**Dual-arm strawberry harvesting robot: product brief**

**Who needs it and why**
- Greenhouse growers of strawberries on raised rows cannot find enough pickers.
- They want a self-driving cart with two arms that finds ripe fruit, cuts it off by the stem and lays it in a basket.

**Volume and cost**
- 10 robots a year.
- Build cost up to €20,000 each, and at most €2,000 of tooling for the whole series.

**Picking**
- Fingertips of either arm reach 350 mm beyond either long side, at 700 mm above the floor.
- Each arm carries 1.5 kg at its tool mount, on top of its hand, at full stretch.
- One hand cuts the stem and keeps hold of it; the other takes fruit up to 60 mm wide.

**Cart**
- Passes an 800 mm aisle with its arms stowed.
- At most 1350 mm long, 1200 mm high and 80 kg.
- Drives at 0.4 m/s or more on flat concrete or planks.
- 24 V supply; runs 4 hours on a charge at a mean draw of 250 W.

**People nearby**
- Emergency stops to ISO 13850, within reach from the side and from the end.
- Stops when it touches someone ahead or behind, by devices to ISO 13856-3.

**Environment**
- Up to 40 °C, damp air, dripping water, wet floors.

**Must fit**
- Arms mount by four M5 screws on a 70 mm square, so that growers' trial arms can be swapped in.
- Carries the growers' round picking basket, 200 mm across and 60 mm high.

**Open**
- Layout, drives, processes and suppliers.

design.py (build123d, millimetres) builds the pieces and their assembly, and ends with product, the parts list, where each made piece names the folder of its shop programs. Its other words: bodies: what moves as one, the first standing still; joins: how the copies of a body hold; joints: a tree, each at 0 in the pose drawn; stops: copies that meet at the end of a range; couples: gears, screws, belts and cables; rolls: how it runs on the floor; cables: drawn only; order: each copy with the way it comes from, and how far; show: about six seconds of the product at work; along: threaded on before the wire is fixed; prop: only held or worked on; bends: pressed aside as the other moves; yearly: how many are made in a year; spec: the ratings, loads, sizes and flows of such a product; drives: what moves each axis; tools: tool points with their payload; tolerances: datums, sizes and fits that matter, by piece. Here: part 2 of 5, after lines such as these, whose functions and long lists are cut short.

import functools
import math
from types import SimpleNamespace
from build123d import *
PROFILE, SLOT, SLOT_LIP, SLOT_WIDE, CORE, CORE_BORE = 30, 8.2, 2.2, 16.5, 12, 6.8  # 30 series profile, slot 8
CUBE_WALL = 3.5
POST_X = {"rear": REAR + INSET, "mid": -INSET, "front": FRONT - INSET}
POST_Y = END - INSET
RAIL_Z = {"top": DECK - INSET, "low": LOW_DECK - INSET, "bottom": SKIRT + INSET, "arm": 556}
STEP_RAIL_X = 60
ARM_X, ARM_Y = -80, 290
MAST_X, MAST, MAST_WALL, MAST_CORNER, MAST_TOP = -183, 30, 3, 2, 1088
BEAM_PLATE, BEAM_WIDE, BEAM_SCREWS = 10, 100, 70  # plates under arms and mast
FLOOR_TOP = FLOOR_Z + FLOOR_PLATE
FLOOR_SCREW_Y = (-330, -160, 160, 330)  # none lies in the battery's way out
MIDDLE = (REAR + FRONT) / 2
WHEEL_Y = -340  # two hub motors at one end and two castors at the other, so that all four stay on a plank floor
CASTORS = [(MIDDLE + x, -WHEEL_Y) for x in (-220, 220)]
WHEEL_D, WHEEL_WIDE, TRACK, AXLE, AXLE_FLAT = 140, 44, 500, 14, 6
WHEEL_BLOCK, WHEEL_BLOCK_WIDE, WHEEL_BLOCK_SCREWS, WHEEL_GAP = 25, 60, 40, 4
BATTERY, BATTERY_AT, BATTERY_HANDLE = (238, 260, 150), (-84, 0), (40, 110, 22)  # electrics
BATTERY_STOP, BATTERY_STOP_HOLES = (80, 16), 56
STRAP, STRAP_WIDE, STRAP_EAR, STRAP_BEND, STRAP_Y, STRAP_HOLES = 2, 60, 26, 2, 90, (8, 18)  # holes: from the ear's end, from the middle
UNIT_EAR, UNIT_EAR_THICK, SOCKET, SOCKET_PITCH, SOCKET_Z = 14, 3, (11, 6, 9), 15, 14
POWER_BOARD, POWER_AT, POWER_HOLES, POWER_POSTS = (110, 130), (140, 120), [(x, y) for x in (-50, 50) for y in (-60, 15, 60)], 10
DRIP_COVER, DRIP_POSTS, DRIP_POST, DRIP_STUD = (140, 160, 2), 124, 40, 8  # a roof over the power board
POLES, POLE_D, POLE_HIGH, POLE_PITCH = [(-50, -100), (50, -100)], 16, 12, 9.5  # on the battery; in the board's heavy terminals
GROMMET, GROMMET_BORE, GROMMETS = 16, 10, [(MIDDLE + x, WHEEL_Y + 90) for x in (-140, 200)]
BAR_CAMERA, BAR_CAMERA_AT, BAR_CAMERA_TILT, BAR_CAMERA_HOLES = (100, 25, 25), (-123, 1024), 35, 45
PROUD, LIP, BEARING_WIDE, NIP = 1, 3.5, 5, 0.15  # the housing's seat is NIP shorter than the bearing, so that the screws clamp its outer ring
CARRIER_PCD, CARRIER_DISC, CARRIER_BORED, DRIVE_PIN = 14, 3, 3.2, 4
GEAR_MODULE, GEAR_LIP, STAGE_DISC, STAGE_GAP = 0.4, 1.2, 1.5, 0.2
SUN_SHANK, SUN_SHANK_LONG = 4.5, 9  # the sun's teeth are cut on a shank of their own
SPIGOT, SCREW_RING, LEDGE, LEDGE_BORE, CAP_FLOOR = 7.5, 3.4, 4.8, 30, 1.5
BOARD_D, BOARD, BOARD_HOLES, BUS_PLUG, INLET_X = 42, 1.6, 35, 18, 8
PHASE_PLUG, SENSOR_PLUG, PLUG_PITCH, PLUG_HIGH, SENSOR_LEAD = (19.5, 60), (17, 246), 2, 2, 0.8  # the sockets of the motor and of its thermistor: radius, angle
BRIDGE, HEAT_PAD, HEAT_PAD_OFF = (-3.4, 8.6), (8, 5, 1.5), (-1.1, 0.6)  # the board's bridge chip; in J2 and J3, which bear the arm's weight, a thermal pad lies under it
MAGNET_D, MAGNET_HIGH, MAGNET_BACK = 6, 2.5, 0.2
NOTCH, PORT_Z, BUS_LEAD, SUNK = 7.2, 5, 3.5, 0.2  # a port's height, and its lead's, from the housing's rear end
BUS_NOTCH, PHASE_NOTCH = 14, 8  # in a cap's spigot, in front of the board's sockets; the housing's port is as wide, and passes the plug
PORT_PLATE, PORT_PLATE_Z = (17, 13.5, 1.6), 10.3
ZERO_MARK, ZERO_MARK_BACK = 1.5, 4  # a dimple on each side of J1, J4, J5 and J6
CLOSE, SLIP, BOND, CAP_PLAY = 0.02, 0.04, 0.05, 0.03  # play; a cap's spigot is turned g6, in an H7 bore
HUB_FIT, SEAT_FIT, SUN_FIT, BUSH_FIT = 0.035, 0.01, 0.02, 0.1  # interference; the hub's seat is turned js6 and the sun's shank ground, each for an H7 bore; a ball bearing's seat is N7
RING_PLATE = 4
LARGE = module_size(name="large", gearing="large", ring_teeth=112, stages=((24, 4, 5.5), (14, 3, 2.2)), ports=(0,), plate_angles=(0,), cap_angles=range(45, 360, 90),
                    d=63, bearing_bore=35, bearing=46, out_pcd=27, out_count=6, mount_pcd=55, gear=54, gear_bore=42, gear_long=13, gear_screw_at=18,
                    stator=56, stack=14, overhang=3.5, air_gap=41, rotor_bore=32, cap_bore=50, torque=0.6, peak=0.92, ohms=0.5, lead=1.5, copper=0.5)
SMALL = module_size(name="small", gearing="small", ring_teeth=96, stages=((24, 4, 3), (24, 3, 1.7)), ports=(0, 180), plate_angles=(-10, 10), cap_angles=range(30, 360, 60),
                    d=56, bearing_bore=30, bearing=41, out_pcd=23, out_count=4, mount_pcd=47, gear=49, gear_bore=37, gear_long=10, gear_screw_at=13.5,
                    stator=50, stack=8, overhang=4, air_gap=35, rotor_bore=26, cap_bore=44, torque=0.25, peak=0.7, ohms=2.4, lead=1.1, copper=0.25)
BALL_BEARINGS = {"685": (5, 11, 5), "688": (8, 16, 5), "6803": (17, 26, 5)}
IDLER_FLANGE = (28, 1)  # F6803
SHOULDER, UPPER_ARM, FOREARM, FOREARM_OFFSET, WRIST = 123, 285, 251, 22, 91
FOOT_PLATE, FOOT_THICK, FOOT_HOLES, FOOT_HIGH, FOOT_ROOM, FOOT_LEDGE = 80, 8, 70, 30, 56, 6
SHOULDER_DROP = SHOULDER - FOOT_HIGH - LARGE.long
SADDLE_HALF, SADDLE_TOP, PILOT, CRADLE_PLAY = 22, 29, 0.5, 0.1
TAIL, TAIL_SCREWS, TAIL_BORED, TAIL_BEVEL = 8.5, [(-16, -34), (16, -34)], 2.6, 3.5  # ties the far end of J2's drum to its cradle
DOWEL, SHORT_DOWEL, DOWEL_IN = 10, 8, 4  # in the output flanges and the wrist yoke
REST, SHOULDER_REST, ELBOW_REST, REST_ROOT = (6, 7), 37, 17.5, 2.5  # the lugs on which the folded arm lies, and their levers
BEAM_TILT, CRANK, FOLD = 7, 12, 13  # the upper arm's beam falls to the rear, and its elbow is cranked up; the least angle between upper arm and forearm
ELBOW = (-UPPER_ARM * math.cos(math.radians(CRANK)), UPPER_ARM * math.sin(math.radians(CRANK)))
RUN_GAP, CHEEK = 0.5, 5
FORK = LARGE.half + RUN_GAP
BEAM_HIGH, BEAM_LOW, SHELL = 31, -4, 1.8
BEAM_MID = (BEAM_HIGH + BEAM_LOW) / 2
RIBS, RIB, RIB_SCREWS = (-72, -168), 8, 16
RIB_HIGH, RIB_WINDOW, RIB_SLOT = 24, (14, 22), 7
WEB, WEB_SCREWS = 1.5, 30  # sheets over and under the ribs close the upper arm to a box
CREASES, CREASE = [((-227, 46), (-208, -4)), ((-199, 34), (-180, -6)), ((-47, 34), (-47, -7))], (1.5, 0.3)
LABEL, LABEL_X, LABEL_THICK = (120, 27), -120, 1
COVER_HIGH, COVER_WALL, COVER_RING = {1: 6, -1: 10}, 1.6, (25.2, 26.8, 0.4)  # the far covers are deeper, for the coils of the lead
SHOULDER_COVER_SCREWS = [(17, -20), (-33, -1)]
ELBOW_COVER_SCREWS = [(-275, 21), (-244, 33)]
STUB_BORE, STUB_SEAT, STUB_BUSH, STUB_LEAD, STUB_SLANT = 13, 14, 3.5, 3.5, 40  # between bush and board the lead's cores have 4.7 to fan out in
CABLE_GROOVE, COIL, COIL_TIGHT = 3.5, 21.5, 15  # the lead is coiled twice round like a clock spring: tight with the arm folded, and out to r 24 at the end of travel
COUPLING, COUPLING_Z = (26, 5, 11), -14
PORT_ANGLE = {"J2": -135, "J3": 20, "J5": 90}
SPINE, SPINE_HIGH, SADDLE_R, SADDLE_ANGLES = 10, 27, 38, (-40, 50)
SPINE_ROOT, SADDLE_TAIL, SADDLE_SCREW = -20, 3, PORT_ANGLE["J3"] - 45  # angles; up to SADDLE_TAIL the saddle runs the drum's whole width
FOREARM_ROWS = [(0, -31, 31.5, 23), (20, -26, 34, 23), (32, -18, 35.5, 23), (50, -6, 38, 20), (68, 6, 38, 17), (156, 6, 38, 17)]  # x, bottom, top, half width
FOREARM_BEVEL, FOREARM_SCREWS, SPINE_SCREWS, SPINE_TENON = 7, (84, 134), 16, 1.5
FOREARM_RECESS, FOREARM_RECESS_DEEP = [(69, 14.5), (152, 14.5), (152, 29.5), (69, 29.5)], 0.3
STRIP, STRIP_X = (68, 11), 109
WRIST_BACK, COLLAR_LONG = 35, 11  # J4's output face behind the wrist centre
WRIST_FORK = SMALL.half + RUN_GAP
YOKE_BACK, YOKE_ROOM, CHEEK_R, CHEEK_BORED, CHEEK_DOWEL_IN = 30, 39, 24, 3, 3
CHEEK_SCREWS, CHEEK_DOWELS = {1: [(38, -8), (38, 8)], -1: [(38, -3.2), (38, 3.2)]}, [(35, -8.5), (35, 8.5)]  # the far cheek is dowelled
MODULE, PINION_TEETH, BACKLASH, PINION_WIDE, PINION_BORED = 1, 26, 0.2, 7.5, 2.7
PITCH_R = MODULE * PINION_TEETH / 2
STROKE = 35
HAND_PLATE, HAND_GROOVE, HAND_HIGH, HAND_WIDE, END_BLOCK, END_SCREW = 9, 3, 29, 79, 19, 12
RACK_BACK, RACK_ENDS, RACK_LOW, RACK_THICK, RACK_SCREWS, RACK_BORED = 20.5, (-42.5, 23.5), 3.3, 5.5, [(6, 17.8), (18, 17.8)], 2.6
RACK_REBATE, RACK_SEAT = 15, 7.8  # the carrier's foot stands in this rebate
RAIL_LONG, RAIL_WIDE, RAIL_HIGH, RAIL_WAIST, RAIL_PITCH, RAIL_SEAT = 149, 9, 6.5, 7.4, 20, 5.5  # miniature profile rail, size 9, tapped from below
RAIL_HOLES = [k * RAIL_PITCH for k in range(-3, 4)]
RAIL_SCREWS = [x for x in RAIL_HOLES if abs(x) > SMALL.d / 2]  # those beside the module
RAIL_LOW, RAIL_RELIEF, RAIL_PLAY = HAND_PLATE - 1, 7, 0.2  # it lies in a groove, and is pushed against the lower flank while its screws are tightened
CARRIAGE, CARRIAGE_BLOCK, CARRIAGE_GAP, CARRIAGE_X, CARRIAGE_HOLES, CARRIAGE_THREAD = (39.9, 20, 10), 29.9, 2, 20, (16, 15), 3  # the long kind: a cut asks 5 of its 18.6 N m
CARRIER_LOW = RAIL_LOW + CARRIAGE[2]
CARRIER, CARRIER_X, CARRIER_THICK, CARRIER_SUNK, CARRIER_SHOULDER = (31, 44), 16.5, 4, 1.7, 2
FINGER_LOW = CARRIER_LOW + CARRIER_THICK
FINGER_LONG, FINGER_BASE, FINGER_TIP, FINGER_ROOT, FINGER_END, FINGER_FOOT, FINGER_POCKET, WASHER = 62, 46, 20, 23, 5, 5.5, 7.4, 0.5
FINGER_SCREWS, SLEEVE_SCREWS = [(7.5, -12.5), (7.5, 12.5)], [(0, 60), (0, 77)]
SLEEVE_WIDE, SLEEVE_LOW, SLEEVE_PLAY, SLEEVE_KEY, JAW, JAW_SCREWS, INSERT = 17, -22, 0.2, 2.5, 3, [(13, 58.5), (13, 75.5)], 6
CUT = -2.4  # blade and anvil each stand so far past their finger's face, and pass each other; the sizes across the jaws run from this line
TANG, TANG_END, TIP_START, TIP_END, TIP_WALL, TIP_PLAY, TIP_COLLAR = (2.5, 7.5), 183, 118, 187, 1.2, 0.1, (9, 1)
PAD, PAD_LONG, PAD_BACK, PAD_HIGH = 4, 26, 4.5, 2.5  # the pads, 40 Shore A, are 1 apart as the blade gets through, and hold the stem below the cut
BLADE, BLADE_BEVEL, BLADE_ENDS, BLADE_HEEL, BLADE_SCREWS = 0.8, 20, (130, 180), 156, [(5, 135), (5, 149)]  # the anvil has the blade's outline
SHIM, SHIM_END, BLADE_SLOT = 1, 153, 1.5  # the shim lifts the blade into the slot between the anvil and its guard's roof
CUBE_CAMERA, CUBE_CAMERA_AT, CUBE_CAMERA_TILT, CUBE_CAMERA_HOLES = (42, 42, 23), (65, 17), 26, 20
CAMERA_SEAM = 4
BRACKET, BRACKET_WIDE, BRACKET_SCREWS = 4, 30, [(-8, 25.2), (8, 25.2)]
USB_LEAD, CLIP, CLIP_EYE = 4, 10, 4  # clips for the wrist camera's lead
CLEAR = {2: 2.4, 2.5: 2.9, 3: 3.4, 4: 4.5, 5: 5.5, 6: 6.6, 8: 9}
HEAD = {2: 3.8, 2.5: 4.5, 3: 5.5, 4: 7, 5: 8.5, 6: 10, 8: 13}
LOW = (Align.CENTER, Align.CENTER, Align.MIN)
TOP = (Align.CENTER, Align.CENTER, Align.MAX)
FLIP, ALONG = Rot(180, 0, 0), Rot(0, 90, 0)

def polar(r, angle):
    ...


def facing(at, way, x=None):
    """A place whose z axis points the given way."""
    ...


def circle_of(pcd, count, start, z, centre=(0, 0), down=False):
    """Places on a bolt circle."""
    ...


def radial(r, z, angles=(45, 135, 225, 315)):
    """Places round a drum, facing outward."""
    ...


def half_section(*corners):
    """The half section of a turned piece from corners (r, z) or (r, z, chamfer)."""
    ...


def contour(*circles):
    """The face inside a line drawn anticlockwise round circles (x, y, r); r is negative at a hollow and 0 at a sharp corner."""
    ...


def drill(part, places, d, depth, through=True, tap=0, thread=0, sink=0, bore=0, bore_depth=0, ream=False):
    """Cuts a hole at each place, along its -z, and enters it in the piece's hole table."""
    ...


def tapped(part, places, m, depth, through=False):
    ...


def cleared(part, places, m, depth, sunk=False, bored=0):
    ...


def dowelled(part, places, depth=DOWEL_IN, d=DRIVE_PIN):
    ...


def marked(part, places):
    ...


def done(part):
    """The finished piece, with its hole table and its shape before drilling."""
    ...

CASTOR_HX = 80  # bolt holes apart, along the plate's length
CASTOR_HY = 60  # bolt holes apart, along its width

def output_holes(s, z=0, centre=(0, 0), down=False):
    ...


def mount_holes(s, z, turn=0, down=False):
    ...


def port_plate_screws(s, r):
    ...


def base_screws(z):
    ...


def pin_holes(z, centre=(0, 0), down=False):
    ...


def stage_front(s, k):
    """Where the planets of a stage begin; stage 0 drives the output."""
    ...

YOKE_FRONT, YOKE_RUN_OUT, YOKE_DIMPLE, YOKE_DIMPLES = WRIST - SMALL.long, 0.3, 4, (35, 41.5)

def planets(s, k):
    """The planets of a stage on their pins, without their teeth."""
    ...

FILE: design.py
def make_first_stage(s):
    sun, front, back = GEAR_MODULE * s.stages[0][0] / 2, stage_front(s, 0), stage_front(s, 1) + STAGE_GAP
    with BuildPart() as part:
        revolve(half_section((0, front + STAGE_GAP), (2, front + STAGE_GAP), (2, front), (sun, front), (sun, back + STAGE_DISC), (16, back + STAGE_DISC), (16, back), (0, back)), Axis.Z)
        add(planets(s, 1))
    return part.part


def make_sun_gear(s):
    r, shank, front, back = GEAR_MODULE * s.stages[-1][0] / 2, (SUN_SHANK + SUN_FIT) / 2, stage_front(s, len(s.stages) - 1), -s.gear_back - SUN_SHANK_LONG
    with BuildPart() as part:
        revolve(half_section((0, front), (r, front, 0.3), (r, -s.gear_back), (shank, -s.gear_back), (shank, back, 0.4), (0, back)), Axis.Z)
    return part.part


def make_stator(s):
    with BuildPart() as part:
        with BuildSketch(Plane.XY.offset(-s.stack_front)):
            Circle(s.stator / 2)
            Circle(s.air_gap / 2, mode=Mode.SUBTRACT)
            with PolarLocations(s.air_gap / 2, 18):
                Rectangle(2.4, 1.2, mode=Mode.SUBTRACT)
        extrude(amount=-s.stack)
    return part.part


def make_windings(s):
    inner, outer = s.air_gap / 2 + 1.3, s.stator / 2 - 2
    with BuildPart() as part:
        for z, way in ((-s.stack_front, 1), (-s.stack_front - s.stack, -1)):
            revolve(half_section((inner, z), (outer, z), (outer, z + way * s.overhang, 1.1), (inner, z + way * s.overhang, 1.1)), Axis.Z)
    return part.part


def make_rotor(s):
    with BuildPart() as part:
        revolve(half_section((s.rotor_bore / 2, -s.rotor_front), (s.air_gap / 2 - 0.6, -s.rotor_front), (s.air_gap / 2 - 0.6, -s.rotor_back), (s.rotor_bore / 2, -s.rotor_back)), Axis.Z)
    return part.part


def make_port_bush(s, d):
    """The moulded boot of a lead's plug, with the plug's nose; it fills the port of a housing of diameter d, whose rear end is z = 0."""
    with BuildPart() as part:
        with BuildSketch():
            Circle(d / 2)
            with Locations((BOARD_D / 2 + RUN_GAP, 0)):
                Rectangle(d, BUS_NOTCH, align=(Align.MIN, Align.CENTER), mode=Mode.INTERSECT)
        extrude(amount=NOTCH)
        Cylinder(s.cap / 2, SPIGOT - LEDGE, align=LOW, mode=Mode.SUBTRACT)
        with Locations((BUS_PLUG, 0, SPIGOT - LEDGE + BOARD)):
            Box(BOARD_D / 2 + RUN_GAP - BUS_PLUG, BUS_NOTCH - 2, PLUG_HIGH, align=(Align.MIN, Align.CENTER, Align.MIN))
        with Locations(Pos(BOARD_D / 2 + 1, 0, PORT_Z) * ALONG):
            Cylinder(BUS_LEAD / 2, d, align=LOW, mode=Mode.SUBTRACT)
    return part.part


def make_port_plate(s, d, size=PORT_PLATE):
    """Covers a port, keeps the plug home and pinches the lead; drawn about the module's axis."""
    r, (wide, long, thick) = d / 2, size
    with BuildPart() as part:
        with BuildSketch(Plane.XY.offset(RUN_GAP - s.long)):
            Circle(r + thick)
            Circle(r, mode=Mode.SUBTRACT)
            Rectangle(d, wide, align=(Align.MIN, Align.CENTER), mode=Mode.INTERSECT)
        extrude(amount=long)
        with BuildSketch(Plane.YZ), Locations((0, -s.long)):
            SlotCenterToCenter(2 * PORT_Z + thick - PORT_PLATE[2], BUS_LEAD, rotation=90)
        extrude(amount=d, mode=Mode.SUBTRACT)
        cleared(part, port_plate_screws(s, r + thick), 2, thick, sunk=True)
    return part.part


def make_stub_bush():
    """A split rubber plug in the mouth of the hollow stub, which is z = 0. It grips the lead, so that no twist reaches the board, and leads it aslant into its coil."""
    with BuildPart() as part:
        Cylinder((STUB_SEAT + BUSH_FIT) / 2, STUB_BUSH, align=LOW)
        with Locations(Pos(0, -STUB_LEAD, STUB_BUSH / 2) * Rot(0, -STUB_SLANT, 0)):
            Cylinder(BUS_LEAD / 2, STUB_SEAT, mode=Mode.SUBTRACT)
    return part.part


def make_thermal_pad():
    """As it is squeezed between the cap's floor and the driver board."""
    with BuildPart() as part:
        Box(*HEAT_PAD[:2], SPIGOT - LEDGE - CAP_FLOOR, align=LOW)
    return part.part


def make_bus_coupling():
    """A keyed plug in its socket, on an adhesive foot at y = 0; the lead runs along x."""
    with BuildPart() as part:
        Box(*COUPLING, align=(Align.CENTER, Align.MIN, Align.CENTER))
        with Locations((0, COUPLING[1], 0)):
            Box(9, 1.6, 3)  # latch
    return part.part


def make_encoder_magnet():
    with BuildPart() as part:
        Cylinder(MAGNET_D / 2, MAGNET_HIGH, align=TOP)
    return part.part


# ================================================================ arm links
def make_foot_plate():
    with BuildPart() as part:
        with BuildSketch():
            RectangleRounded(FOOT_PLATE + 4, FOOT_PLATE + 4, 7)
            Circle(LEDGE_BORE / 2, mode=Mode.SUBTRACT)
        extrude(amount=FOOT_THICK)
        cleared(part, foot_bolts(FOOT_THICK), 5, FOOT_THICK)
        cleared(part, base_screws(0), 4, FOOT_THICK, sunk=True)
    return done(part)


def foot_bolts(z, x=0):
    return [Pos(x, 0, z) * p for p in GridLocations(FOOT_HOLES, FOOT_HOLES, 2, 2).local_locations]


ON_J1 = facing((0, -SHOULDER_DROP, 0), (0, 1, 0), (1, 0, 0))
ON_J4 = Pos(-WRIST_BACK, 0, 0) * ALONG


def cradle(play):
    """The seat under J2's drum, seen from the side."""
    low = -SHOULDER_DROP - PILOT
    with BuildSketch() as seat:
        with Locations((0, low)):
            Rectangle(2 * SADDLE_HALF, -low - SADDLE_TOP, align=(Align.CENTER, Align.MIN))
        Circle(LARGE.d / 2 + play, mode=Mode.SUBTRACT)
    return seat.sketch


def under_drum(r, angle):
    """On the line of a cap screw of J2 or J3, facing outward."""
    return radial(r, SPIGOT - SCREW_RING - LARGE.half, (angle,))


def make_shoulder_tail():
    """The cradle's far end, which is screwed to J2's drum first."""
    with BuildPart() as part:
        extrude(Pos(0, 0, -LARGE.half) * cradle(0), TAIL, (0, 0, 1))
        chamfer(part.edges().filter_by(Axis.Z).group_by(Axis.X)[0].sort_by(Axis.Y)[-1], TAIL_BEVEL)  # lets J2's plug by
        cleared(part, on_side(-1, LARGE.half, TAIL_SCREWS), 3, TAIL, sunk=True)
        cleared(part, under_drum(SHOULDER_DROP + PILOT, -90), 2.5, SHOULDER_DROP + PILOT - LARGE.d / 2, bored=TAIL_BORED)
    return done(part)


def make_shoulder_bracket():
    """Stands on J1's flange and carries J2's module in a cradle, against a ring plate; the folded upper arm rests on this plate's horn."""
    s, low = LARGE, -SHOULDER_DROP - PILOT
    with BuildPart() as part:
        with BuildSketch(Plane.XY.offset(s.half)):
            add(contour((0, 0, s.d / 2), (-s.d / 2 - REST_ROOT, REST_ROOT, -REST_ROOT), (-SHOULDER_REST - REST[0] / 2, -1, 1), (-SADDLE_HALF - 8, -s.d / 2, -8), (-SADDLE_HALF, low, 0),
                        (SADDLE_HALF, low, 0), (SADDLE_HALF, -SADDLE_TOP, 0)))
            Circle(s.head / 2 + 1, mode=Mode.SUBTRACT)
        extrude(amount=-RING_PLATE)
        extrude(Pos(0, 0, TAIL - s.half) * cradle(CRADLE_PLAY), 2 * s.half - RING_PLATE - TAIL, (0, 0, 1))
        with Locations(ON_J1):
            Cylinder((s.head + 0.1) / 2, PILOT, align=TOP, mode=Mode.SUBTRACT)
        cleared(part, mount_holes(s, s.half, PORT_ANGLE["J2"]), 3, RING_PLATE, sunk=True)
        tapped(part, on_side(-1, s.half - TAIL, TAIL_SCREWS), 3, 6.5)
        cleared(part, [ON_J1 * p for p in output_holes(s, SHOULDER_DROP - SADDLE_TOP)], 3, SHOULDER_DROP - SADDLE_TOP, bored=SHOULDER_DROP - SADDLE_TOP - RING_PLATE)
        marked(part, [Pos(SADDLE_HALF, ZERO_MARK_BACK - SHOULDER_DROP) * ALONG])
    return done(part)


def make_wrist_bracket():
    """A collar on J4's flange that carries J5's module in a cradle, against a ring plate."""
    s, back = SMALL, -WRIST_BACK - PILOT
    r, front = s.d / 2, COLLAR_LONG - WRIST_BACK
    with BuildPart() as part:
        with BuildSketch(Plane.YZ.offset(back)):
            Circle(r)
            Rectangle(s.d, 2 * s.half, mode=Mode.INTERSECT)
        extrude(amount=front - back)
        with Locations((0, 0, RING_PLATE)):
            Cylinder(r + CRADLE_PLAY, 2 * s.half, mode=Mode.SUBTRACT)
        with BuildSketch(Plane.XY.offset(-s.half)):
            add(contour((0, 0, r), (front, r, 0), (front, -r, 0)))
            Circle(s.head / 2 + 1, mode=Mode.SUBTRACT)
        extrude(amount=RING_PLATE)
        with Locations(ON_J4):
            Cylinder((s.head + 0.1) / 2, PILOT, align=TOP, mode=Mode.SUBTRACT)
        cleared(part, mount_holes(s, -s.half, down=True), 3, RING_PLATE, sunk=True)
        cleared(part, [ON_J4 * p for p in output_holes(s, COLLAR_LONG)], 3, COLLAR_LONG, bored=COLLAR_LONG - RING_PLATE)
        marked(part, [facing((ZERO_MARK - WRIST_BACK, r, 0), (0, 1, 0))])
    return done(part)


def on_side(side, z, spots):
    """Places on a side face of a link, facing outward; side is 1 for the near one."""
    return [Pos(x, y, side * z) * (Pos() if side > 0 else FLIP) for x, y in spots]


RIB_SPOTS = [(x, BEAM_MID + k * RIB_SCREWS / 2) for x in RIBS for k in (-1, 1)]
WEB_SPOTS = [(k * (RIBS[0] - RIBS[1]) / 2, n * WEB_SCREWS / 2) for k in (-1, 1) for n in (-1, 1)]
COILS = [Rot(0, 0, 197), Pos(*ELBOW) * Rot(0, 0, -25)]  # the lead leaves each along x
SADDLE_FLANK = SADDLE_ANGLES[0] - math.degrees(math.acos(LARGE.d / 2 / SADDLE_R))  # the way that the lower edge of the forearm's ring plate faces
RESTS = [Rot(0, 0, -BEAM_TILT) * Pos(-SHOULDER_REST, REST[1] / 2), Pos(*ELBOW) * Rot(0, 0, FOLD - CRANK + SADDLE_FLANK) * Pos((LARGE.d + REST[0]) / 2, ELBOW_REST)]


def make_upper_plate(side):
    """A side plate of the upper arm: the near one is driven, the far one runs on the idler bearings."""
    outer = FORK + CHEEK
    with BuildPart() as part:
        with BuildSketch(Plane.XY.offset(side * FORK)):
            add(contour((0, 0, 31), (-24, 33, -8), (-48, BEAM_HIGH - 10, 10), (-203, BEAM_HIGH + 30, -30), (*ELBOW, 30), (-276, 20, 6), (-256, -8, -20),
                        (-188, BEAM_LOW + 20, 20), (-45, BEAM_LOW - 8, -8)))
        extrude(amount=side * CHEEK)
        chamfer(part.edges().group_by(Axis.Z)[-1 if side > 0 else 0], 1.5)
        with BuildSketch(Plane.XY.offset(side * outer)):
            with Locations((LABEL_X, BEAM_MID)):
                RectangleRounded(LABEL[0] + 0.4, LABEL[1] + 0.4, 3.2)
        extrude(amount=-side * LABEL_THICK, mode=Mode.SUBTRACT)
        with BuildSketch(Plane.XY.offset(side * outer)):
            with Locations((LABEL_X, BEAM_MID)):
                RectangleRounded(78, 18, 6)  # window
            if side < 0:
                with Locations((0, 0), ELBOW):
                    Circle((BALL_BEARINGS["6803"][1] - SEAT_FIT) / 2)
                with Locations(*[coil * Pos(17, -COIL) for coil in COILS]):
                    SlotOverall(28, 7)
        extrude(amount=-side * CHEEK, mode=Mode.SUBTRACT)
        if side > 0:
            with Locations((0, 0, LARGE.face), (*ELBOW, LARGE.face)):
                Cylinder(LARGE.head / 2 - 1, FORK - LARGE.face, align=LOW)
            with BuildSketch(Plane.XY.offset(LARGE.face)), Locations(*RESTS):
                RectangleRounded(*REST, 1)
            extrude(amount=FORK - LARGE.face)
            with BuildSketch(Plane.XY.offset(outer)):
                for start, end in CREASES:
                    SlotCenterPoint((Vector(start) + Vector(end)) / 2, end, CREASE[0])
            extrude(amount=-CREASE[1], mode=Mode.SUBTRACT)
            cleared(part, output_holes(LARGE, outer) + output_holes(LARGE, outer, ELBOW), 3, outer - LARGE.face)
            dowelled(part, [p for at in ((0, 0), ELBOW) for p in pin_holes(LARGE.face, at, down=True)], DOWEL - DOWEL_IN)
        else:
            with BuildSketch(Plane.XY.offset(-FORK)), Locations(*[coil * Pos(37, -COIL) for coil in COILS]):
                SlotOverall(28, 7)
            extrude(amount=-CABLE_GROOVE, mode=Mode.SUBTRACT)
            with Locations((0, 0, -FORK), (*ELBOW, -FORK)):
                Cylinder(IDLER_FLANGE[0] / 2 + 0.2, IDLER_FLANGE[1], align=TOP, mode=Mode.SUBTRACT)  # each bearing's flange is shut in between plate and module
        cleared(part, on_side(side, outer - LABEL_THICK, RIB_SPOTS), 3, CHEEK - LABEL_THICK, sunk=True)
        tapped(part, on_side(side, outer, SHOULDER_COVER_SCREWS + ELBOW_COVER_SCREWS), 2, CHEEK, through=True)
    return done(part)


def make_upper_rib():
    """The lead is laid into its window through the slot in its far end."""
    with BuildPart() as part:
        with BuildSketch(Plane.YZ):
            RectangleRounded(RIB_HIGH, 2 * FORK, 1)
            RectangleRounded(*RIB_WINDOW, 5, mode=Mode.SUBTRACT)
            Rectangle(RIB_SLOT, FORK, align=(Align.CENTER, Align.MAX), mode=Mode.SUBTRACT)
        extrude(amount=RIB / 2, both=True)
        tapped(part, [p for side in (1, -1) for p in on_side(side, FORK, [(0, -RIB_SCREWS / 2), (0, RIB_SCREWS / 2)])], 3, 7.5)
        tapped(part, [facing((0, k * RIB_HIGH / 2, n * WEB_SCREWS / 2), (0, k, 0)) for k in (-1, 1) for n in (-1, 1)], 3, 5.5)
    return done(part)


def make_upper_web():
    with BuildPart() as part:
        with BuildSketch():
            RectangleRounded(RIBS[0] - RIBS[1] + RIB + 2, 2 * FORK - 8, 3)
            with Locations(*WEB_SPOTS):
                Circle(1.6, mode=Mode.SUBTRACT)
        extrude(amount=WEB)
    return part.part


def make_upper_shell():
    """Top and bottom of the upper arm, shut in between the side plates."""
    with BuildPart() as part:
        with BuildSketch() as skin:
            add(contour((-31, 20.5, 2.5), (-48, BEAM_HIGH - 10, 10), (-203, BEAM_HIGH + 30, -30), (-232, 43, 3), (-254, 32, -8), (-258, 17, 4), (-188, BEAM_LOW + 20, 20), (-37, BEAM_LOW + 2.5, 2.5), (0, 0, -33.5)))
            offset(amount=-SHELL, mode=Mode.SUBTRACT)
        extrude(amount=FORK, both=True)
        with Locations(*[coil * Pos(x, -COIL, -FORK) for coil, x in zip(COILS, (28, 40))]):
            Box(18, 7, 8, mode=Mode.SUBTRACT)  # notches for the lead
        with Locations(RESTS[0] * Pos(0, -7, FORK)):
            Box(11, 24, 2 * RING_PLATE + 2, mode=Mode.SUBTRACT)  # and for J2's rest
    return part.part


def cover(outline, screws, side):
    """A hollow, bevelled joint cap on the face z = 0."""
    with BuildPart() as part:
        extrude(outline, COVER_HIGH[side], (0, 0, side))
        chamfer(part.edges().group_by(Axis.Z)[-1 if side > 0 else 0], 1.5)
        with BuildSketch():
            add(outline)
            offset(amount=-SHELL - 0.6)
            with Locations(*screws):
                Circle(2.8, mode=Mode.SUBTRACT)
        extrude(amount=side * (COVER_HIGH[side] - COVER_WALL), mode=Mode.SUBTRACT)
        cleared(part, on_side(side, COVER_HIGH[side], screws), 2, COVER_HIGH[side], sunk=True)
    return part.part


def make_shoulder_cover(side):
    with BuildPart() as part:
        add(cover(contour((0, 0, 31), (-27, 29, -8), (-38, 18, 3), (-38, -3, 3)), SHOULDER_COVER_SCREWS, side))
        with Locations(*on_side(side, COVER_HIGH[side], [(0, 0)])):
            Cylinder(*COVER_RING[1:], align=TOP, mode=Mode.SUBTRACT)  # the ring on its face
            Cylinder(*COVER_RING[::2], align=TOP)
            Box(COVER_RING[1] + 1, 2, COVER_RING[2], align=(Align.MAX, Align.CENTER, Align.MAX))  # a bridge across it
        cleared(part, on_side(side, COVER_HIGH[side], SHOULDER_COVER_SCREWS), 2, COVER_HIGH[side], sunk=True)
    return part.part


def make_elbow_cover(side):
    return cover(contour((*ELBOW, 29), (-276, 19, 4), (-245, 20, 4), (-239, 29, 4)), ELBOW_COVER_SCREWS, side)


def make_upper_inset():
    with BuildPart() as part:
        with BuildSketch():
            RectangleRounded(*LABEL, 3)
        extrude(amount=LABEL_THICK)
    return part.part


def saddle(last=SADDLE_ANGLES[1]):
    """The forearm's saddle in front of the elbow drum, seen from the side."""
    with BuildSketch() as sector:
        Circle(SADDLE_R)
        Polygon((0, 0), polar(70, SADDLE_ANGLES[0]), polar(70, last), align=None, mode=Mode.INTERSECT)
    return sector.sketch


def make_forearm_spine():
    """The forearm's backbone, with a saddle and a ring plate for J3's module."""
    s, end = LARGE, FOREARM_ROWS[-1][0] + SPINE_TENON
    low, high = FOREARM_OFFSET - SPINE_HIGH / 2, FOREARM_OFFSET + SPINE_HIGH / 2
    first, last = (polar(SADDLE_R, a) for a in SADDLE_ANGLES)
    with BuildPart() as part:
        with BuildSketch() as web:
            add(contour((0, 0, 0), (*polar(SADDLE_R, SPINE_ROOT), 0), (71, low - 15, -15), (end, low, 0), (end, high, 0), (54, high - 15, 15), (*last, 0)))
            add(saddle(SADDLE_TAIL))
            fillet(web.vertices().sort_by_distance(polar(SADDLE_R, SPINE_ROOT))[0], 8.5)
            with Locations((57, 19)):
                Circle(8, mode=Mode.SUBTRACT)
            with Locations((STRIP_X, FOREARM_OFFSET)):
                SlotOverall(38, 15, mode=Mode.SUBTRACT)
        extrude(amount=SPINE / 2, both=True)
        extrude(saddle(), s.half, (0, 0, 1))
        extrude(saddle(SADDLE_TAIL), s.half, (0, 0, -1))
        Cylinder(s.d / 2 + CRADLE_PLAY, 2 * s.half, mode=Mode.SUBTRACT)
        with BuildSketch(Plane.XY.offset(s.half)):
            add(contour((0, 0, s.d / 2), (*first, 0), (*last, 0)))
            add(saddle())
            Circle(s.head / 2 + 1, mode=Mode.SUBTRACT)
        extrude(amount=-RING_PLATE)
        cleared(part, mount_holes(s, s.half, PORT_ANGLE["J3"]), 3, RING_PLATE, sunk=True)
        cleared(part, under_drum(SADDLE_R - SUNK, SADDLE_SCREW), 2.5, SADDLE_R - s.d / 2, sunk=True)
        tapped(part, [Pos(x, FOREARM_OFFSET, SPINE / 2) for x in FOREARM_SCREWS], 3, SPINE, through=True)
        tapped(part, [facing((end, FOREARM_OFFSET + k * SPINE_SCREWS / 2, 0), (1, 0, 0)) for k in (-1, 1)], 4, 10)
    return done(part)

def forearm_body(wall):
    """The eight-sided forearm, or with a wall the room inside it."""
    sections = []
    for x, low, high, half in FOREARM_ROWS:
        low, high, half, b = low + wall * (1.2 if low < 0 else 1), high - wall, half - wall, FOREARM_BEVEL - 0.6 * wall
        corners = [(low, half - b), (low + b, half), (high - b, half), (high, half - b)]
        sections.append(Wire.make_polygon([(x, y, z) for y, z in corners] + [(x, y, -z) for y, z in corners[::-1]]))
    return Solid.make_loft(sections, ruled=True)


def make_forearm_shell(side):
    half = FOREARM_ROWS[-1][3]
    spots = [(x, FOREARM_OFFSET) for x in FOREARM_SCREWS]
    with BuildPart() as part:
        add(forearm_body(0))
        add(forearm_body(SHELL), mode=Mode.SUBTRACT)
        split(bisect_by=Plane.XY, keep=Keep.TOP if side > 0 else Keep.BOTTOM)
        Cylinder(LARGE.d / 2 + 1 + PORT_PLATE[2] * (side < 0), 2 * FORK, mode=Mode.SUBTRACT)
        with BuildSketch():
            Polygon((0, 45), (0, -45), (42, -45), (42, -12.5), (33, -12.5), (33, -4), (12, -4), (12, 45), align=None)  # blunt ends
        extrude(amount=FORK, both=True, mode=Mode.SUBTRACT)
        with Locations((0, 0, side * FORK)):
            Box(51, 2 * LARGE.d, 2 * (FORK - 15), mode=Mode.SUBTRACT)
        with BuildSketch(Plane.XY.offset(side * SPINE / 2)):
            with Locations(*spots):
                Circle(4.5)
        extrude(amount=side * (half - SPINE / 2 - 1))
        with BuildSketch(Plane.XY.offset(side * half)):
            with Locations((STRIP_X, FOREARM_OFFSET)):
                RectangleRounded(STRIP[0] + 0.4, STRIP[1] + 0.4, 3.2)
        extrude(amount=-side * 0.6, mode=Mode.SUBTRACT)
        with BuildSketch(Plane.XY.offset(side * half)):
            Polygon(*FOREARM_RECESS, align=None)
        extrude(amount=-side * FOREARM_RECESS_DEEP, mode=Mode.SUBTRACT)
        if side > 0:
            with BuildSketch():
                Circle(SADDLE_R + 0.5)
                Polygon((0, 0), (0, -60), (60, -60), polar(60, SADDLE_ANGLES[1] + 1), align=None, mode=Mode.INTERSECT)
                Polygon((0, 0), polar(SADDLE_R + 0.5, SADDLE_ANGLES[1] + 1), (12, 30), align=None)
            extrude(amount=FORK, mode=Mode.SUBTRACT)  # room for the saddle
        else:
            with Locations((0, 4.5)):
                Box(2 * SADDLE_R + 1, SADDLE_R, 2 * FORK, align=(Align.CENTER, Align.MAX, Align.CENTER), mode=Mode.SUBTRACT)  # room for the saddle's tail
            with BuildSketch(Plane.XY.offset(-10)):
                with Locations(polar(40, PORT_ANGLE["J3"])):
                    SlotOverall(34, 7, rotation=PORT_ANGLE["J3"])  # the lead's way in
            extrude(amount=-FORK, mode=Mode.SUBTRACT)
        cleared(part, on_side(side, half - 0.6, spots), 3, half - SPINE / 2, sunk=True)
    return part.part


def make_forearm_inset():
    with BuildPart() as part:
        with BuildSketch():
            RectangleRounded(*STRIP, 3)
        extrude(amount=LABEL_THICK)
    return part.part


def make_cable_clip():
    """Stuck on z = 0; the lead runs along x."""
    with BuildPart() as part:
        Box(CLIP, CLIP, 1.5, align=LOW)
        with BuildSketch(Plane.YZ):
            with Locations((0, CLIP_EYE)):
                Circle(USB_LEAD / 2 + 1.2)
                Circle(USB_LEAD / 2, mode=Mode.SUBTRACT)
                Rectangle(2.5, CLIP, align=(Align.CENTER, Align.MIN), mode=Mode.SUBTRACT)
        extrude(amount=2.5, both=True)
    return part.part


def make_wrist_cheek(side):
    """The far cheek is driven by J5; the near one runs on the idler bearing and has a lobe below."""
    end, outer = YOKE_FRONT - 3.2, WRIST_FORK + CHEEK
    lobe = [(-7, -31, -4), (2, -30, 3), (14, -27, 4), (26, -29, -7)] if side > 0 else []
    with BuildPart() as part:
        with BuildSketch(Plane.XY.offset(side * WRIST_FORK)):
            add(contour((0, 0, CHEEK_R), *lobe, (end, -14, 3), (end, 14, 3), (28, 25, -8)))
        extrude(amount=side * CHEEK)
        chamfer(part.edges().group_by(Axis.Z)[-1 if side > 0 else 0], 0.8)
        if side > 0:
            drill(part, [Pos(0, 0, outer)], BALL_BEARINGS["685"][1] - SEAT_FIT, CHEEK, ream=True)
        else:
            with Locations((0, 0, -SMALL.face)):
                Cylinder(SMALL.head / 2 - 1, WRIST_FORK - SMALL.face, align=TOP)
            cleared(part, output_holes(SMALL, -outer, down=True), 3, outer - SMALL.face, bored=CHEEK_BORED)
            dowelled(part, pin_holes(-SMALL.face))
            dowelled(part, on_side(1, -WRIST_FORK, CHEEK_DOWELS), CHEEK_DOWEL_IN)
            marked(part, [facing((0, CHEEK_R, -WRIST_FORK - 2), (0, 1, 0))])
        cleared(part, on_side(side, outer, CHEEK_SCREWS[side]), 3, CHEEK)
    return done(part)


# ================================================================ gripper
def make_gripper_plate():
    stop = CARRIAGE_X + STROKE + CARRIAGE[0] / 2
    groove, back = PITCH_R - 1.5 * MODULE, -PROUD - 2 * PILOT
    with BuildPart() as part:
        with BuildSketch(Plane.XY.offset(back)):
            corner = [(HAND_WIDE - 2, 8, 2), (56, 18, -8), (32, 18, 6), (13, HAND_HIGH - 8, 8)]
            half = corner + [(-x, y, r) for x, y, r in corner[::-1]]
            add(contour(*half, *[(-x, -y, r) for x, y, r in half]))
            Circle(SMALL.head / 2 + 0.5, mode=Mode.SUBTRACT)
        extrude(amount=END_BLOCK - back)
        with Locations((0, 0, -PROUD)):
            Cylinder((SMALL.d + SLIP) / 2, 2 * PILOT, align=TOP, mode=Mode.SUBTRACT)  # centres it on the module
        with Locations((0, 0, HAND_PLATE)):
            Box(2 * stop, 3 * HAND_HIGH, END_BLOCK, align=LOW, mode=Mode.SUBTRACT)
        with BuildSketch(Plane.XY.offset(RAIL_LOW)):
            with Locations((0, RAIL_PLAY / 2)):
                Rectangle(2 * stop, RAIL_WIDE + RAIL_PLAY)
            with GridLocations(2 * stop - RAIL_RELIEF, 1, 2, 1):
                Rectangle(RAIL_RELIEF, 2 * HAND_HIGH)
        extrude(amount=HAND_PLATE - RAIL_LOW, mode=Mode.SUBTRACT)
        with Locations(*[(0, k * (groove + RACK_BACK + 0.3) / 2, HAND_GROOVE) for k in (1, -1)]):
            Box(2 * HAND_WIDE, RACK_BACK + 0.3 - groove, END_BLOCK, align=LOW, mode=Mode.SUBTRACT)  # the racks' ways
        cleared(part, mount_holes(SMALL, HAND_GROOVE), 3, RING_PLATE, sunk=True)
        cleared(part, [Pos(x, 0, back) * FLIP for x in RAIL_SCREWS], 3, RAIL_LOW - back, bored=RAIL_LOW - back - RAIL_SEAT)
        tapped(part, radial(HAND_WIDE, END_SCREW, (0, 180)), 3, HAND_WIDE - stop, through=True)  # the end screws
        tapped(part, [Pos(x, y, HAND_PLATE) for x, y in BRACKET_SCREWS], 3, HAND_PLATE + PROUD, through=True)
    return done(part)


def make_pinion():
    base, root = PITCH_R * math.cos(math.radians(20)), PITCH_R - 1.25 * MODULE
    involute = lambda r: math.degrees(math.sqrt(r * r - base * base) / base - math.acos(base / r))
    half = lambda r: math.degrees((math.pi * MODULE - BACKLASH) / 4 / PITCH_R) + involute(PITCH_R) - involute(max(r, base))
    flank = [base, PITCH_R, PITCH_R + MODULE]
    with BuildPart() as part:
        with BuildSketch():
            with BuildLine():
                for k in range(PINION_TEETH):
                    a, b = (90 + 360 * n / PINION_TEETH for n in (k, k + 1))
                    Line(polar(root, a - half(root)), polar(base, a - half(base)))
                    ThreePointArc(*[polar(r, a - half(r)) for r in flank])
                    Line(polar(flank[-1], a - half(flank[-1])), polar(flank[-1], a + half(flank[-1])))
                    ThreePointArc(*[polar(r, a + half(r)) for r in flank[::-1]])
                    Polyline(polar(base, a + half(base)), polar(root, a + half(root)), polar(root, b - half(root)))
            make_face()
        extrude(amount=PINION_WIDE)
        cleared(part, circle_of(CARRIER_PCD, 3, 0, PINION_WIDE), 2.5, PINION_WIDE, bored=PINION_BORED)
        drill(part, [Pos(0, 0, PINION_WIDE)], DRIVE_PIN + CLOSE, PINION_WIDE)
    return done(part)


def rack_gaps():
    step = math.pi * MODULE
    return [k * step for k in range(math.ceil(RACK_ENDS[0] / step), math.floor(RACK_ENDS[1] / step) + 1)]


def make_rack(toothed=True):
    gap, slope = (math.pi * MODULE + BACKLASH) / 4, math.tan(math.radians(20))
    with BuildPart() as part:
        with BuildSketch(Plane.XY.offset(RACK_LOW)):
            with Locations((RACK_ENDS[0], PITCH_R - MODULE)):
                Rectangle(RACK_ENDS[1] - RACK_ENDS[0], RACK_BACK - PITCH_R + MODULE, align=Align.MIN)
            with Locations(*[(x, PITCH_R) for x in rack_gaps()]):
                if toothed:
                    Polygon(*[(k * (gap - y * slope), y) for k, y in ((-1, -MODULE), (1, -MODULE), (1, 1.25 * MODULE), (-1, 1.25 * MODULE))], align=None, mode=Mode.SUBTRACT)
        extrude(amount=RACK_THICK)
        with Locations((0, RACK_REBATE, RACK_SEAT)):
            Box(RAIL_LONG, RACK_BACK, RACK_THICK, align=(Align.CENTER, Align.MIN, Align.MIN), mode=Mode.SUBTRACT)
        tapped(part, [Pos(x, y, RACK_SEAT) for x, y in RACK_SCREWS], 2.5, RACK_SEAT - RACK_LOW, through=True)
    return done(part)


def carriage_holes(z):
    return [Pos(CARRIAGE_X, 0, z) * p for p in GridLocations(*CARRIAGE_HOLES, 2, 2).local_locations]


def make_finger_carrier():
    """Its shoulder lies against the carriage's side and its foot in the rack's rebate, which sets the mesh."""
    side, shoulder = CARRIAGE[1] / 2, CARRIER_LOW - CARRIER_SHOULDER
    with BuildPart() as part:
        with BuildSketch(Plane.XY.offset(CARRIER_LOW)), Locations((CARRIER_X, 0)):
            RectangleRounded(*CARRIER, 1.5)
        extrude(amount=CARRIER_THICK)
        with BuildSketch(Plane.YZ.offset(CARRIER_X)):
            Polygon((side, CARRIER_LOW), (side, shoulder), (RACK_REBATE, shoulder), (RACK_REBATE, RACK_SEAT), (RACK_BACK, RACK_SEAT), (RACK_BACK, CARRIER_LOW), align=None)
        extrude(amount=CARRIER[0] / 2, both=True)
        cleared(part, carriage_holes(FINGER_LOW), 3, CARRIER_THICK, bored=CARRIER_SUNK)
        cleared(part, [Pos(x, y, FINGER_LOW) for x, y in RACK_SCREWS], 2.5, FINGER_LOW - RACK_SEAT, bored=RACK_BORED)
        tapped(part, [Pos(x, y, FINGER_LOW) for x, y in FINGER_SCREWS], 3, FINGER_LOW - shoulder, through=True)
    return done(part)


def finger_body(grow=0):
    """A finger: flat on the gripping side, hollow-curved outside, tapered from the side."""
    low, tip = FINGER_LOW, FINGER_LOW + FINGER_LONG + grow
    with BuildPart() as part:
        with BuildSketch(Plane.XZ):
            with BuildLine():
                Polyline((FINGER_END + grow, tip), (-grow, tip), (-grow, low), (FINGER_ROOT + grow, low), (FINGER_ROOT + grow, low + FINGER_FOOT + 3))
                ThreePointArc((FINGER_ROOT + grow, low + FINGER_FOOT + 3), (10 + grow, low + 32), (FINGER_END + grow, tip))
            make_face()
        extrude(amount=FINGER_BASE, both=True)
        with BuildSketch(Plane.YZ):
            edge = [(FINGER_BASE / 2 + grow, low), (FINGER_BASE / 2 + grow, low + 10), (FINGER_TIP / 2 + grow, tip)]
            Polygon(*edge, *[(-y, z) for y, z in edge[::-1]], align=None)
        extrude(amount=FINGER_BASE, both=True, mode=Mode.INTERSECT)
    return part.part


def make_finger(for_tool=False):
    with BuildPart() as part:
        add(finger_body())
        with BuildSketch(Plane.XY.offset(FINGER_LOW + FINGER_FOOT)):
            with Locations(*[(x + 8, y) for x, y in FINGER_SCREWS]):
                SlotCenterToCenter(16, FINGER_POCKET)
        extrude(amount=FINGER_LONG, mode=Mode.SUBTRACT)
        with Locations(*[(x - FINGER_POCKET / 2, y + math.copysign(FINGER_POCKET / 2, y), FINGER_LOW + FINGER_LONG / 2) for x, y in FINGER_SCREWS]):
            Box(FINGER_ROOT, FINGER_POCKET, FINGER_LONG, align=(Align.MIN, Align.CENTER, Align.MIN), mode=Mode.SUBTRACT)  # the pockets' walls end before they get thin
        cleared(part, [Pos(x, y, FINGER_LOW + FINGER_FOOT) for x, y in FINGER_SCREWS], 3, FINGER_FOOT)
        if for_tool:
            cleared(part, [facing((0, y, z), (-1, 0, 0)) for y, z in SLEEVE_SCREWS], 3, FINGER_ROOT, sunk=True)
    return part.part


SLEEVE_SEAT = 9  # where the sleeve's inserts begin, from the gripping face


def make_stem_sleeve(side):
    """Slips over a finger of the near gripper and carries a stem jaw; side 1 is the far one."""
    with BuildPart() as part:
        with BuildSketch(Plane.YZ):
            add(contour((SLEEVE_LOW + 2, 54, 2), (21, 54, 2), (27, 61, 3), (14, 96, 3), (-5, 97, 3), (SLEEVE_LOW + 3, 78, 3)))
        extrude(amount=SLEEVE_WIDE)
        chamfer(part.edges().group_by(Axis.X)[-1], 1.2)
        add(finger_body(SLEEVE_PLAY), mode=Mode.SUBTRACT)
        with Locations(*[facing((0, y, z), (1, 0, 0)) for y, z in SLEEVE_SCREWS]):
            Cylinder(2, SLEEVE_SEAT + INSERT + 0.4, align=LOW, mode=Mode.SUBTRACT)
        with Locations(*[facing((x, SLEEVE_LOW, z), (0, 1, 0)) for x, z in JAW_SCREWS]):
            Cylinder(2, INSERT + 1, align=LOW, mode=Mode.SUBTRACT)
        with BuildSketch(), Locations(*FINGER_SCREWS):
            RegularPolygon(SLEEVE_KEY, 4)  # for the key, to the finger's screws
        extrude(amount=TIP_START, mode=Mode.SUBTRACT)
        with BuildSketch(), Locations(*[(x + SLEEVE_KEY, y) for x, y in FINGER_SCREWS]):
            Rectangle(SLEEVE_WIDE, 2 * SLEEVE_KEY, align=(Align.MAX, Align.CENTER))
        extrude(amount=FINGER_LOW + FINGER_LONG + SLEEVE_PLAY, mode=Mode.SUBTRACT)
        with Locations(Pos(8, 24.5, 74) * Rot(20, 0, 0)):
            Box(3, 4, 10, mode=Mode.SUBTRACT)  # the slot in its back
        if side < 0:
            mirror(about=Plane.YZ, mode=Mode.REPLACE)
    return part.part


def make_stem_jaw():
    """Flat, with x across the gripper and y along it; its tang carries the blade or the anvil, and is cut back for the pad."""
    inner, outer, back, pad = CUT + TANG[0], CUT + TANG[1], CUT + PAD_BACK, TANG_END - PAD_LONG
    with BuildPart() as part:
        with BuildSketch():
            add(contour((10, 39, 1), (16, 39, 1), (11.5, 79, 6), (outer + 10, TIP_START - 1, -10), (outer, TANG_END, 0), (back, TANG_END, 0), (back, pad, 0), (inner, pad - 2, 0),
                        (inner + 10, TIP_START - 8, 10), (-2, 73, -10)))
        extrude(amount=JAW)
        drill(part, on_side(1, JAW, JAW_SCREWS), 3.1, JAW)
        tapped(part, on_side(1, JAW, [(CUT + x, y) for x, y in BLADE_SCREWS]), 2, JAW, through=True)
    return done(part)


def make_stem_tip(side):
    """A guard round the tang, open toward the cut, which is x = 0; the heads of the cutter's screws lock it on. Side 1 has the anvil, and a roof that backs the stem above the blade."""
    low, tang, slot = -JAW / 2 - TIP_PLAY, JAW / 2 + TIP_PLAY, JAW / 2 + BLADE + BLADE_SLOT
    high = tang + BLADE + SHIM * (side < 0)
    top = slot if side > 0 else high
    r, room, rear, front = (top - low) / 2 + TIP_WALL, TANG[1] + TIP_PLAY, BLADE_ENDS[0] - 1, BLADE_ENDS[1] + 1
    with BuildPart() as part:
        with BuildSketch(Plane.YZ.offset(side * TANG[0])):
            add(contour((low - TIP_WALL, TIP_START, 0), (top + TIP_WALL, TIP_START, 0), ((low + top) / 2, TIP_END - r, r)))
            with Locations(((low + top) / 2, TIP_START + TIP_COLLAR[0] / 2)):
                RectangleRounded(2 * (r + TIP_COLLAR[1]), TIP_COLLAR[0], TIP_COLLAR[1])
        extrude(amount=side * (room + TIP_WALL - TANG[0]))
        chamfer(part.edges().group_by(Axis.X)[-1 if side > 0 else 0], 0.5)
        with BuildSketch(Plane.YZ):
            Polygon((low, TIP_START), (tang, TIP_START), (tang, rear), (high, rear), (high, front), (tang, front), (tang, TANG_END + TIP_PLAY), (low, TANG_END + TIP_PLAY), align=None)
            Polygon(*box_corners(low, SHIM_END + 1, top, front), align=None)
        extrude(amount=side * room, mode=Mode.SUBTRACT)
        with Locations(*[facing((side * x, 0, z), (0, 1, 0)) for x, z in BLADE_SCREWS]):
            Cylinder(HEAD[2] / 2 + TIP_PLAY, 2 * r, align=LOW, mode=Mode.SUBTRACT)
        if side > 0:
            with Locations((0, top, BLADE_HEEL)):
                Box(TANG[0], TIP_WALL, BLADE_ENDS[1] - BLADE_HEEL, align=Align.MIN)
        else:
            with Locations((0, top, BLADE_HEEL - 1)):
                Box(0.4 - 2 * CUT, TIP_WALL, front - BLADE_HEEL + 1, align=(Align.MAX, Align.MIN, Align.MIN), mode=Mode.SUBTRACT)  # room for that roof
    return part.part


def make_stem_pad():
    with BuildPart() as part:
        with BuildSketch():
            RectangleRounded(PAD, PAD_LONG, 0.5)
        extrude(amount=PAD_HIGH)
    return part.part


def make_stem_anvil():
    """The stem lies against its edge, x = 0, while the blade passes over it."""
    rear, front = BLADE_ENDS
    with BuildPart() as part:
        with BuildSketch():
            Polygon((TANG[0], rear), (TANG[1], rear), (TANG[1], front), (0, front), (0, BLADE_HEEL), (TANG[0], BLADE_HEEL - 1), align=None)
            with Locations(*BLADE_SCREWS):
                Circle(1.05, mode=Mode.SUBTRACT)
        extrude(amount=BLADE)
    return part.part


def make_stem_blade():
    """Its edge is at x = 0, on the face z = 0, which lies away from the jaw; the bevel leads it in over the anvil."""
    with BuildPart() as part:
        mirror(make_stem_anvil(), Plane.YZ)
        with BuildSketch(Plane.XZ.offset(-BLADE_ENDS[1])):
            Polygon((0, 0), (0, BLADE), (-BLADE / math.tan(math.radians(BLADE_BEVEL)), BLADE), align=None)
        extrude(amount=BLADE_ENDS[1] - SHIM_END, mode=Mode.SUBTRACT)
    return part.part


def make_blade_shim():
    with BuildPart() as part:
        with BuildSketch():
            Polygon(*box_corners(-TANG[1], BLADE_ENDS[0], -TANG[0], SHIM_END), align=None)
            with Locations(*[(-x, y) for x, y in BLADE_SCREWS]):
                Circle(1.05, mode=Mode.SUBTRACT)
        extrude(amount=SHIM)
    return part.part


def make_gripper_rail():
    with BuildPart() as part:
        add(rail_bar(RAIL_LONG, 0))
        with Locations(*[(x, 0) for x in RAIL_HOLES]):
            Hole(1.5)
    return part.part


def rail_bar(length, play):
    w, n, h = RAIL_WIDE / 2 + play, RAIL_WAIST / 2 + play, RAIL_HIGH
    edge = [(w, -play), (w, h * 0.45), (n, h * 0.58), (n, h * 0.68), (w, h * 0.8), (w, h + play)]
    with BuildPart() as part:
        with BuildSketch(Plane.YZ):
            Polygon(*edge, *[(-y, z) for y, z in edge[::-1]], align=None)
        extrude(amount=length / 2, both=True)
    return part.part


def make_gripper_carriage():
    with BuildPart() as part:
        with Locations((0, 0, CARRIAGE[2])):
            Box(CARRIAGE_BLOCK, CARRIAGE[1], CARRIAGE[2] - CARRIAGE_GAP, align=TOP)
        with Locations((0, 0, CARRIAGE_GAP)):
            Box(CARRIAGE[0], CARRIAGE[1] - 0.5, CARRIAGE[2] - CARRIAGE_GAP - 0.3, align=LOW)
        add(rail_bar(CARRIAGE[0], 0.05), mode=Mode.SUBTRACT)
        with Locations((0, 0, CARRIAGE[2])):
            with GridLocations(*CARRIAGE_HOLES, 2, 2):
                Cylinder(1.5, CARRIAGE_THREAD, align=TOP, mode=Mode.SUBTRACT)
    return part.part


CAMERA_SEAT = Pos(0, *CUBE_CAMERA_AT) * Rot(CUBE_CAMERA_TILT, 0, 0) * Pos(0, 0, -CUBE_CAMERA[2] / 2)


def make_wrist_camera_bracket():
    seat = lambda y, z: tuple((CAMERA_SEAT * Pos(0, y, z)).position)[1:]
    top, tab = HAND_HIGH + BRACKET, HAND_PLATE + BRACKET
    with BuildPart() as part:
        with BuildSketch(Plane.YZ) as outline:
            Polygon((RACK_BACK + 1, HAND_PLATE), (HAND_HIGH, HAND_PLATE), (HAND_HIGH, -PROUD), (top + 4, -PROUD - 4), seat(-21, -BRACKET), seat(10, -BRACKET), seat(10, 0), seat(-21, 0),
                    (top + 6, 4), (top, tab), (RACK_BACK + 1, tab), align=None)
            fillet(outline.vertices().sort_by(Axis.X)[-2:] + outline.vertices().sort_by(Axis.Y)[:1], 1.5)
        extrude(amount=BRACKET_WIDE / 2, both=True)
        cleared(part, [Pos(x, y, tab) for x, y in BRACKET_SCREWS], 3, BRACKET)
        cleared(part, [CAMERA_SEAT * Pos(k * CUBE_CAMERA_HOLES / 2, 0, -BRACKET) * FLIP for k in (1, -1)], 3, BRACKET)
    return part.part


def depth_camera(size, corner, holes, lenses, front, side_holes=()):
    """A camera's case, or its dark front with the lenses; the back is z = 0."""
    with BuildPart() as part:
        with BuildSketch(Plane.XY.offset(size[2] - 1)):
            RectangleRounded(size[0] - 3, size[1] - 3, corner - 1.5)
        window = extrude(amount=1)
        if front:
            with Locations(*[(x, 0, size[2]) for x in lenses]):
                Cylinder(4, 0.5, align=TOP, mode=Mode.SUBTRACT)
        else:
            with BuildSketch():
                RectangleRounded(*size[:2], corner)
            extrude(amount=size[2])
            chamfer(part.edges().group_by(Axis.Z)[0], 1)
            add(window, mode=Mode.SUBTRACT)
            with BuildSketch(Plane.XY.offset(CAMERA_SEAM)):
                RectangleRounded(*size[:2], corner)
                offset(amount=-0.3, mode=Mode.SUBTRACT)
            extrude(amount=0.5, mode=Mode.SUBTRACT)  # the seam of its back cover
            for y, z in side_holes:
                with Locations(Pos(-size[0] / 2, y, z) * ALONG):
                    Cylinder(1, 3, align=LOW, mode=Mode.SUBTRACT)
            with GridLocations(holes, 1, 2, 1):
                Cylinder(1.5, 5, align=LOW, mode=Mode.SUBTRACT)
    return part.part


def make_wrist_camera(front=False):
    return depth_camera(CUBE_CAMERA, 7, CUBE_CAMERA_HOLES, (-9, 9), front, [(-10, 8), (8, 8)])


def make_mast_camera(front=False):
    return depth_camera(BAR_CAMERA, 12, BAR_CAMERA_HOLES, (-32, -17, 4, 33), front)


# ================================================================ frame
def profile_outline():
    """The corners of the slotted 30 x 30 profile."""
    h, mouth, wide, root = PROFILE / 2, SLOT / 2, SLOT_WIDE / 2, CORE / 2
    slot = [(mouth, h), (mouth, h - SLOT_LIP), (wide, h - SLOT_LIP), (wide, h - SLOT_LIP - 2.5), (root - 2, root)]
    face = [(h - 1, h)] + slot + [(-x, y) for x, y in slot[::-1]] + [(1 - h, h)]
    return [p for turn in (lambda x, y: (x, y), lambda x, y: (-y, x), lambda x, y: (-x, -y), lambda x, y: (y, -x)) for p in (turn(*c) for c in face)]


def profile_bar(long, bolts=()):
    """A length of profile, tapped M8 in both ends; bolts are (height, angle) of counterbored cross holes."""
    with BuildPart() as part:
        with BuildSketch():
            Polygon(*profile_outline(), align=None)
            Circle(CORE_BORE / 2, mode=Mode.SUBTRACT)
        extrude(amount=long)
        tapped(part, [Pos(0, 0, long), FLIP], 8, 20)
        for z, angle in bolts:
            drill(part, radial(PROFILE / 2, z, (angle,)), CLEAR[8], PROFILE, bore=14.5, bore_depth=(PROFILE - CORE) / 2)
    return done(part)


POST_FOOT = RAIL_Z["bottom"] + PROFILE / 2
TALL_POST = RAIL_Z["top"] - RAIL_Z["bottom"] - PROFILE


def make_rear_post():
    return profile_bar(TALL_POST, [(RAIL_Z["arm"] - POST_FOOT, 0)])


def make_mid_post(side):
    return profile_bar(TALL_POST, [(RAIL_Z["arm"] - POST_FOOT, 0), (RAIL_Z["low"] - POST_FOOT, 90 * side)])


def make_front_post():
    return profile_bar(RAIL_Z["low"] - RAIL_Z["bottom"] - PROFILE)


def make_top_cross_rail():
    return profile_bar(POST_X["mid"] - POST_X["rear"] - PROFILE)


def make_low_cross_rail():
    return profile_bar(POST_X["front"] - POST_X["mid"] - PROFILE, [(STEP_RAIL_X - POST_X["mid"] - PROFILE / 2, 0)])


def make_bottom_cross_rail():
    return profile_bar(POST_X["front"] - POST_X["rear"] - PROFILE, [(POST_X["mid"] - POST_X["rear"] - PROFILE / 2, 0)])


def make_long_rail():
    return profile_bar(2 * POST_Y - PROFILE)


def make_corner_cube():
    """Its rails leave along +x, +y and +z; the key goes in through the faces opposite."""
    with BuildPart() as part:
        Box(PROFILE, PROFILE, PROFILE)
        Box(*[PROFILE - 2 * CUBE_WALL] * 3, mode=Mode.SUBTRACT)
        with Locations(*[facing((0, 0, 0), way) for way in ((1, 0, 0), (0, 1, 0), (0, 0, 1))]):
            Cylinder(4.25, PROFILE, align=LOW, mode=Mode.SUBTRACT)
            Cylinder(7.5, PROFILE, align=TOP, mode=Mode.SUBTRACT)
    return part.part


def make_slot_nut(m):
    """z = 0 is the profile's face, and the slot runs along x; a sprung ball bears on the slot's floor, and keeps the nut where it is put."""
    edge = [(3.9, -1), (3.9, -SLOT_LIP), (7.75, -SLOT_LIP), (7.75, -4.5), (5.5, -6.7)]
    with BuildPart() as part:
        with BuildSketch(Plane.YZ.offset(-5.5)):
            Polygon(*edge, *[(-y, z) for y, z in edge[::-1]], align=None)
        extrude(amount=14)
        with Locations((5.8, 0, 2 - (PROFILE - CORE) / 2)):
            Sphere(2)
        Cylinder(m / 2, 20, mode=Mode.SUBTRACT)
    return part.part


def beam_screws(z):
    return [Pos(POST_X[post], k * BEAM_SCREWS / 2, z) for post in ("rear", "mid") for k in (-1, 1)]


def mast_screws(z, down=False):
    return circle_of(15, 2, 45, z, down=down)


def make_beam_plate(for_arm):
    """Bridges the two arm rails and carries an arm or the mast."""
    with BuildPart() as part:
        with BuildSketch():
            with Locations(((POST_X["rear"] + POST_X["mid"]) / 2, 0)):
                RectangleRounded(POST_X["mid"] - POST_X["rear"] + PROFILE - 2, BEAM_WIDE, 5)
            with Locations((ARM_X, 0)):
                Circle((LEDGE_BORE if for_arm else GROMMET) / 2, mode=Mode.SUBTRACT)
            if for_arm:
                with Locations((-215, 0)):
                    RectangleRounded(130, 50, 10, mode=Mode.SUBTRACT)
        extrude(amount=BEAM_PLATE)
        cleared(part, beam_screws(BEAM_PLATE), 6, BEAM_PLATE)
        if for_arm:
            tapped(part, foot_bolts(BEAM_PLATE, ARM_X), 5, BEAM_PLATE, through=True)
        else:
            cleared(part, [Pos(MAST_X, 0) * p for p in mast_screws(BEAM_PLATE)], 5, BEAM_PLATE)
    return done(part)


WHEEL_BLOCK_X = TRACK / 2 - WHEEL_WIDE / 2 - WHEEL_GAP - WHEEL_BLOCK / 2
FLOOR_SCREWS = [(POST_X[post], y) for post in ("rear", "front") for y in FLOOR_SCREW_Y]
WHEEL_SCREWS = [(MIDDLE + k * WHEEL_BLOCK_X, WHEEL_Y + n * WHEEL_BLOCK_SCREWS / 2) for k in (-1, 1) for n in (-1, 1)]
CASTOR_SCREWS = [(x + i * CASTOR_HY / 2, y + j * CASTOR_HX / 2) for x, y in CASTORS for i in (-1, 1) for j in (-1, 1)]
STRAP_HOLE_X = BATTERY[0] / 2 + STRAP + STRAP_EAR - STRAP_HOLES[0]
STRAP_SCREWS = [(BATTERY_AT[0] + k * STRAP_HOLE_X, BATTERY_AT[1] + STRAP_Y + n * STRAP_HOLES[1]) for k in (-1, 1) for n in (-1, 1)]
BATTERY_STOPS = [(BATTERY_AT[0], BATTERY_AT[1] + k * (BATTERY[1] + BATTERY_STOP[1]) / 2) for k in (-1, 1)]
BATTERY_STOP_SCREWS = [(x + k * BATTERY_STOP_HOLES / 2, y) for x, y in BATTERY_STOPS for k in (-1, 1)]
POLE_FEET = [Pos(*BATTERY_AT, FLOOR_TOP + BATTERY[2]) * Pos(*at) for at in POLES]
POWER_SCREWS = [(POWER_AT[0] + x, POWER_AT[1] + y) for x, y in POWER_HOLES]
DRIP_SCREWS = [(POWER_AT[0] + i * DRIP_POSTS / 2, POWER_AT[1] + j * DRIP_POSTS / 2) for i in (-1, 1) for j in (-1, 1)]


def ear_screws(size, *places):
    return [(x + k * (size[0] + UNIT_EAR) / 2, y) for x, y in places for k in (-1, 1)]
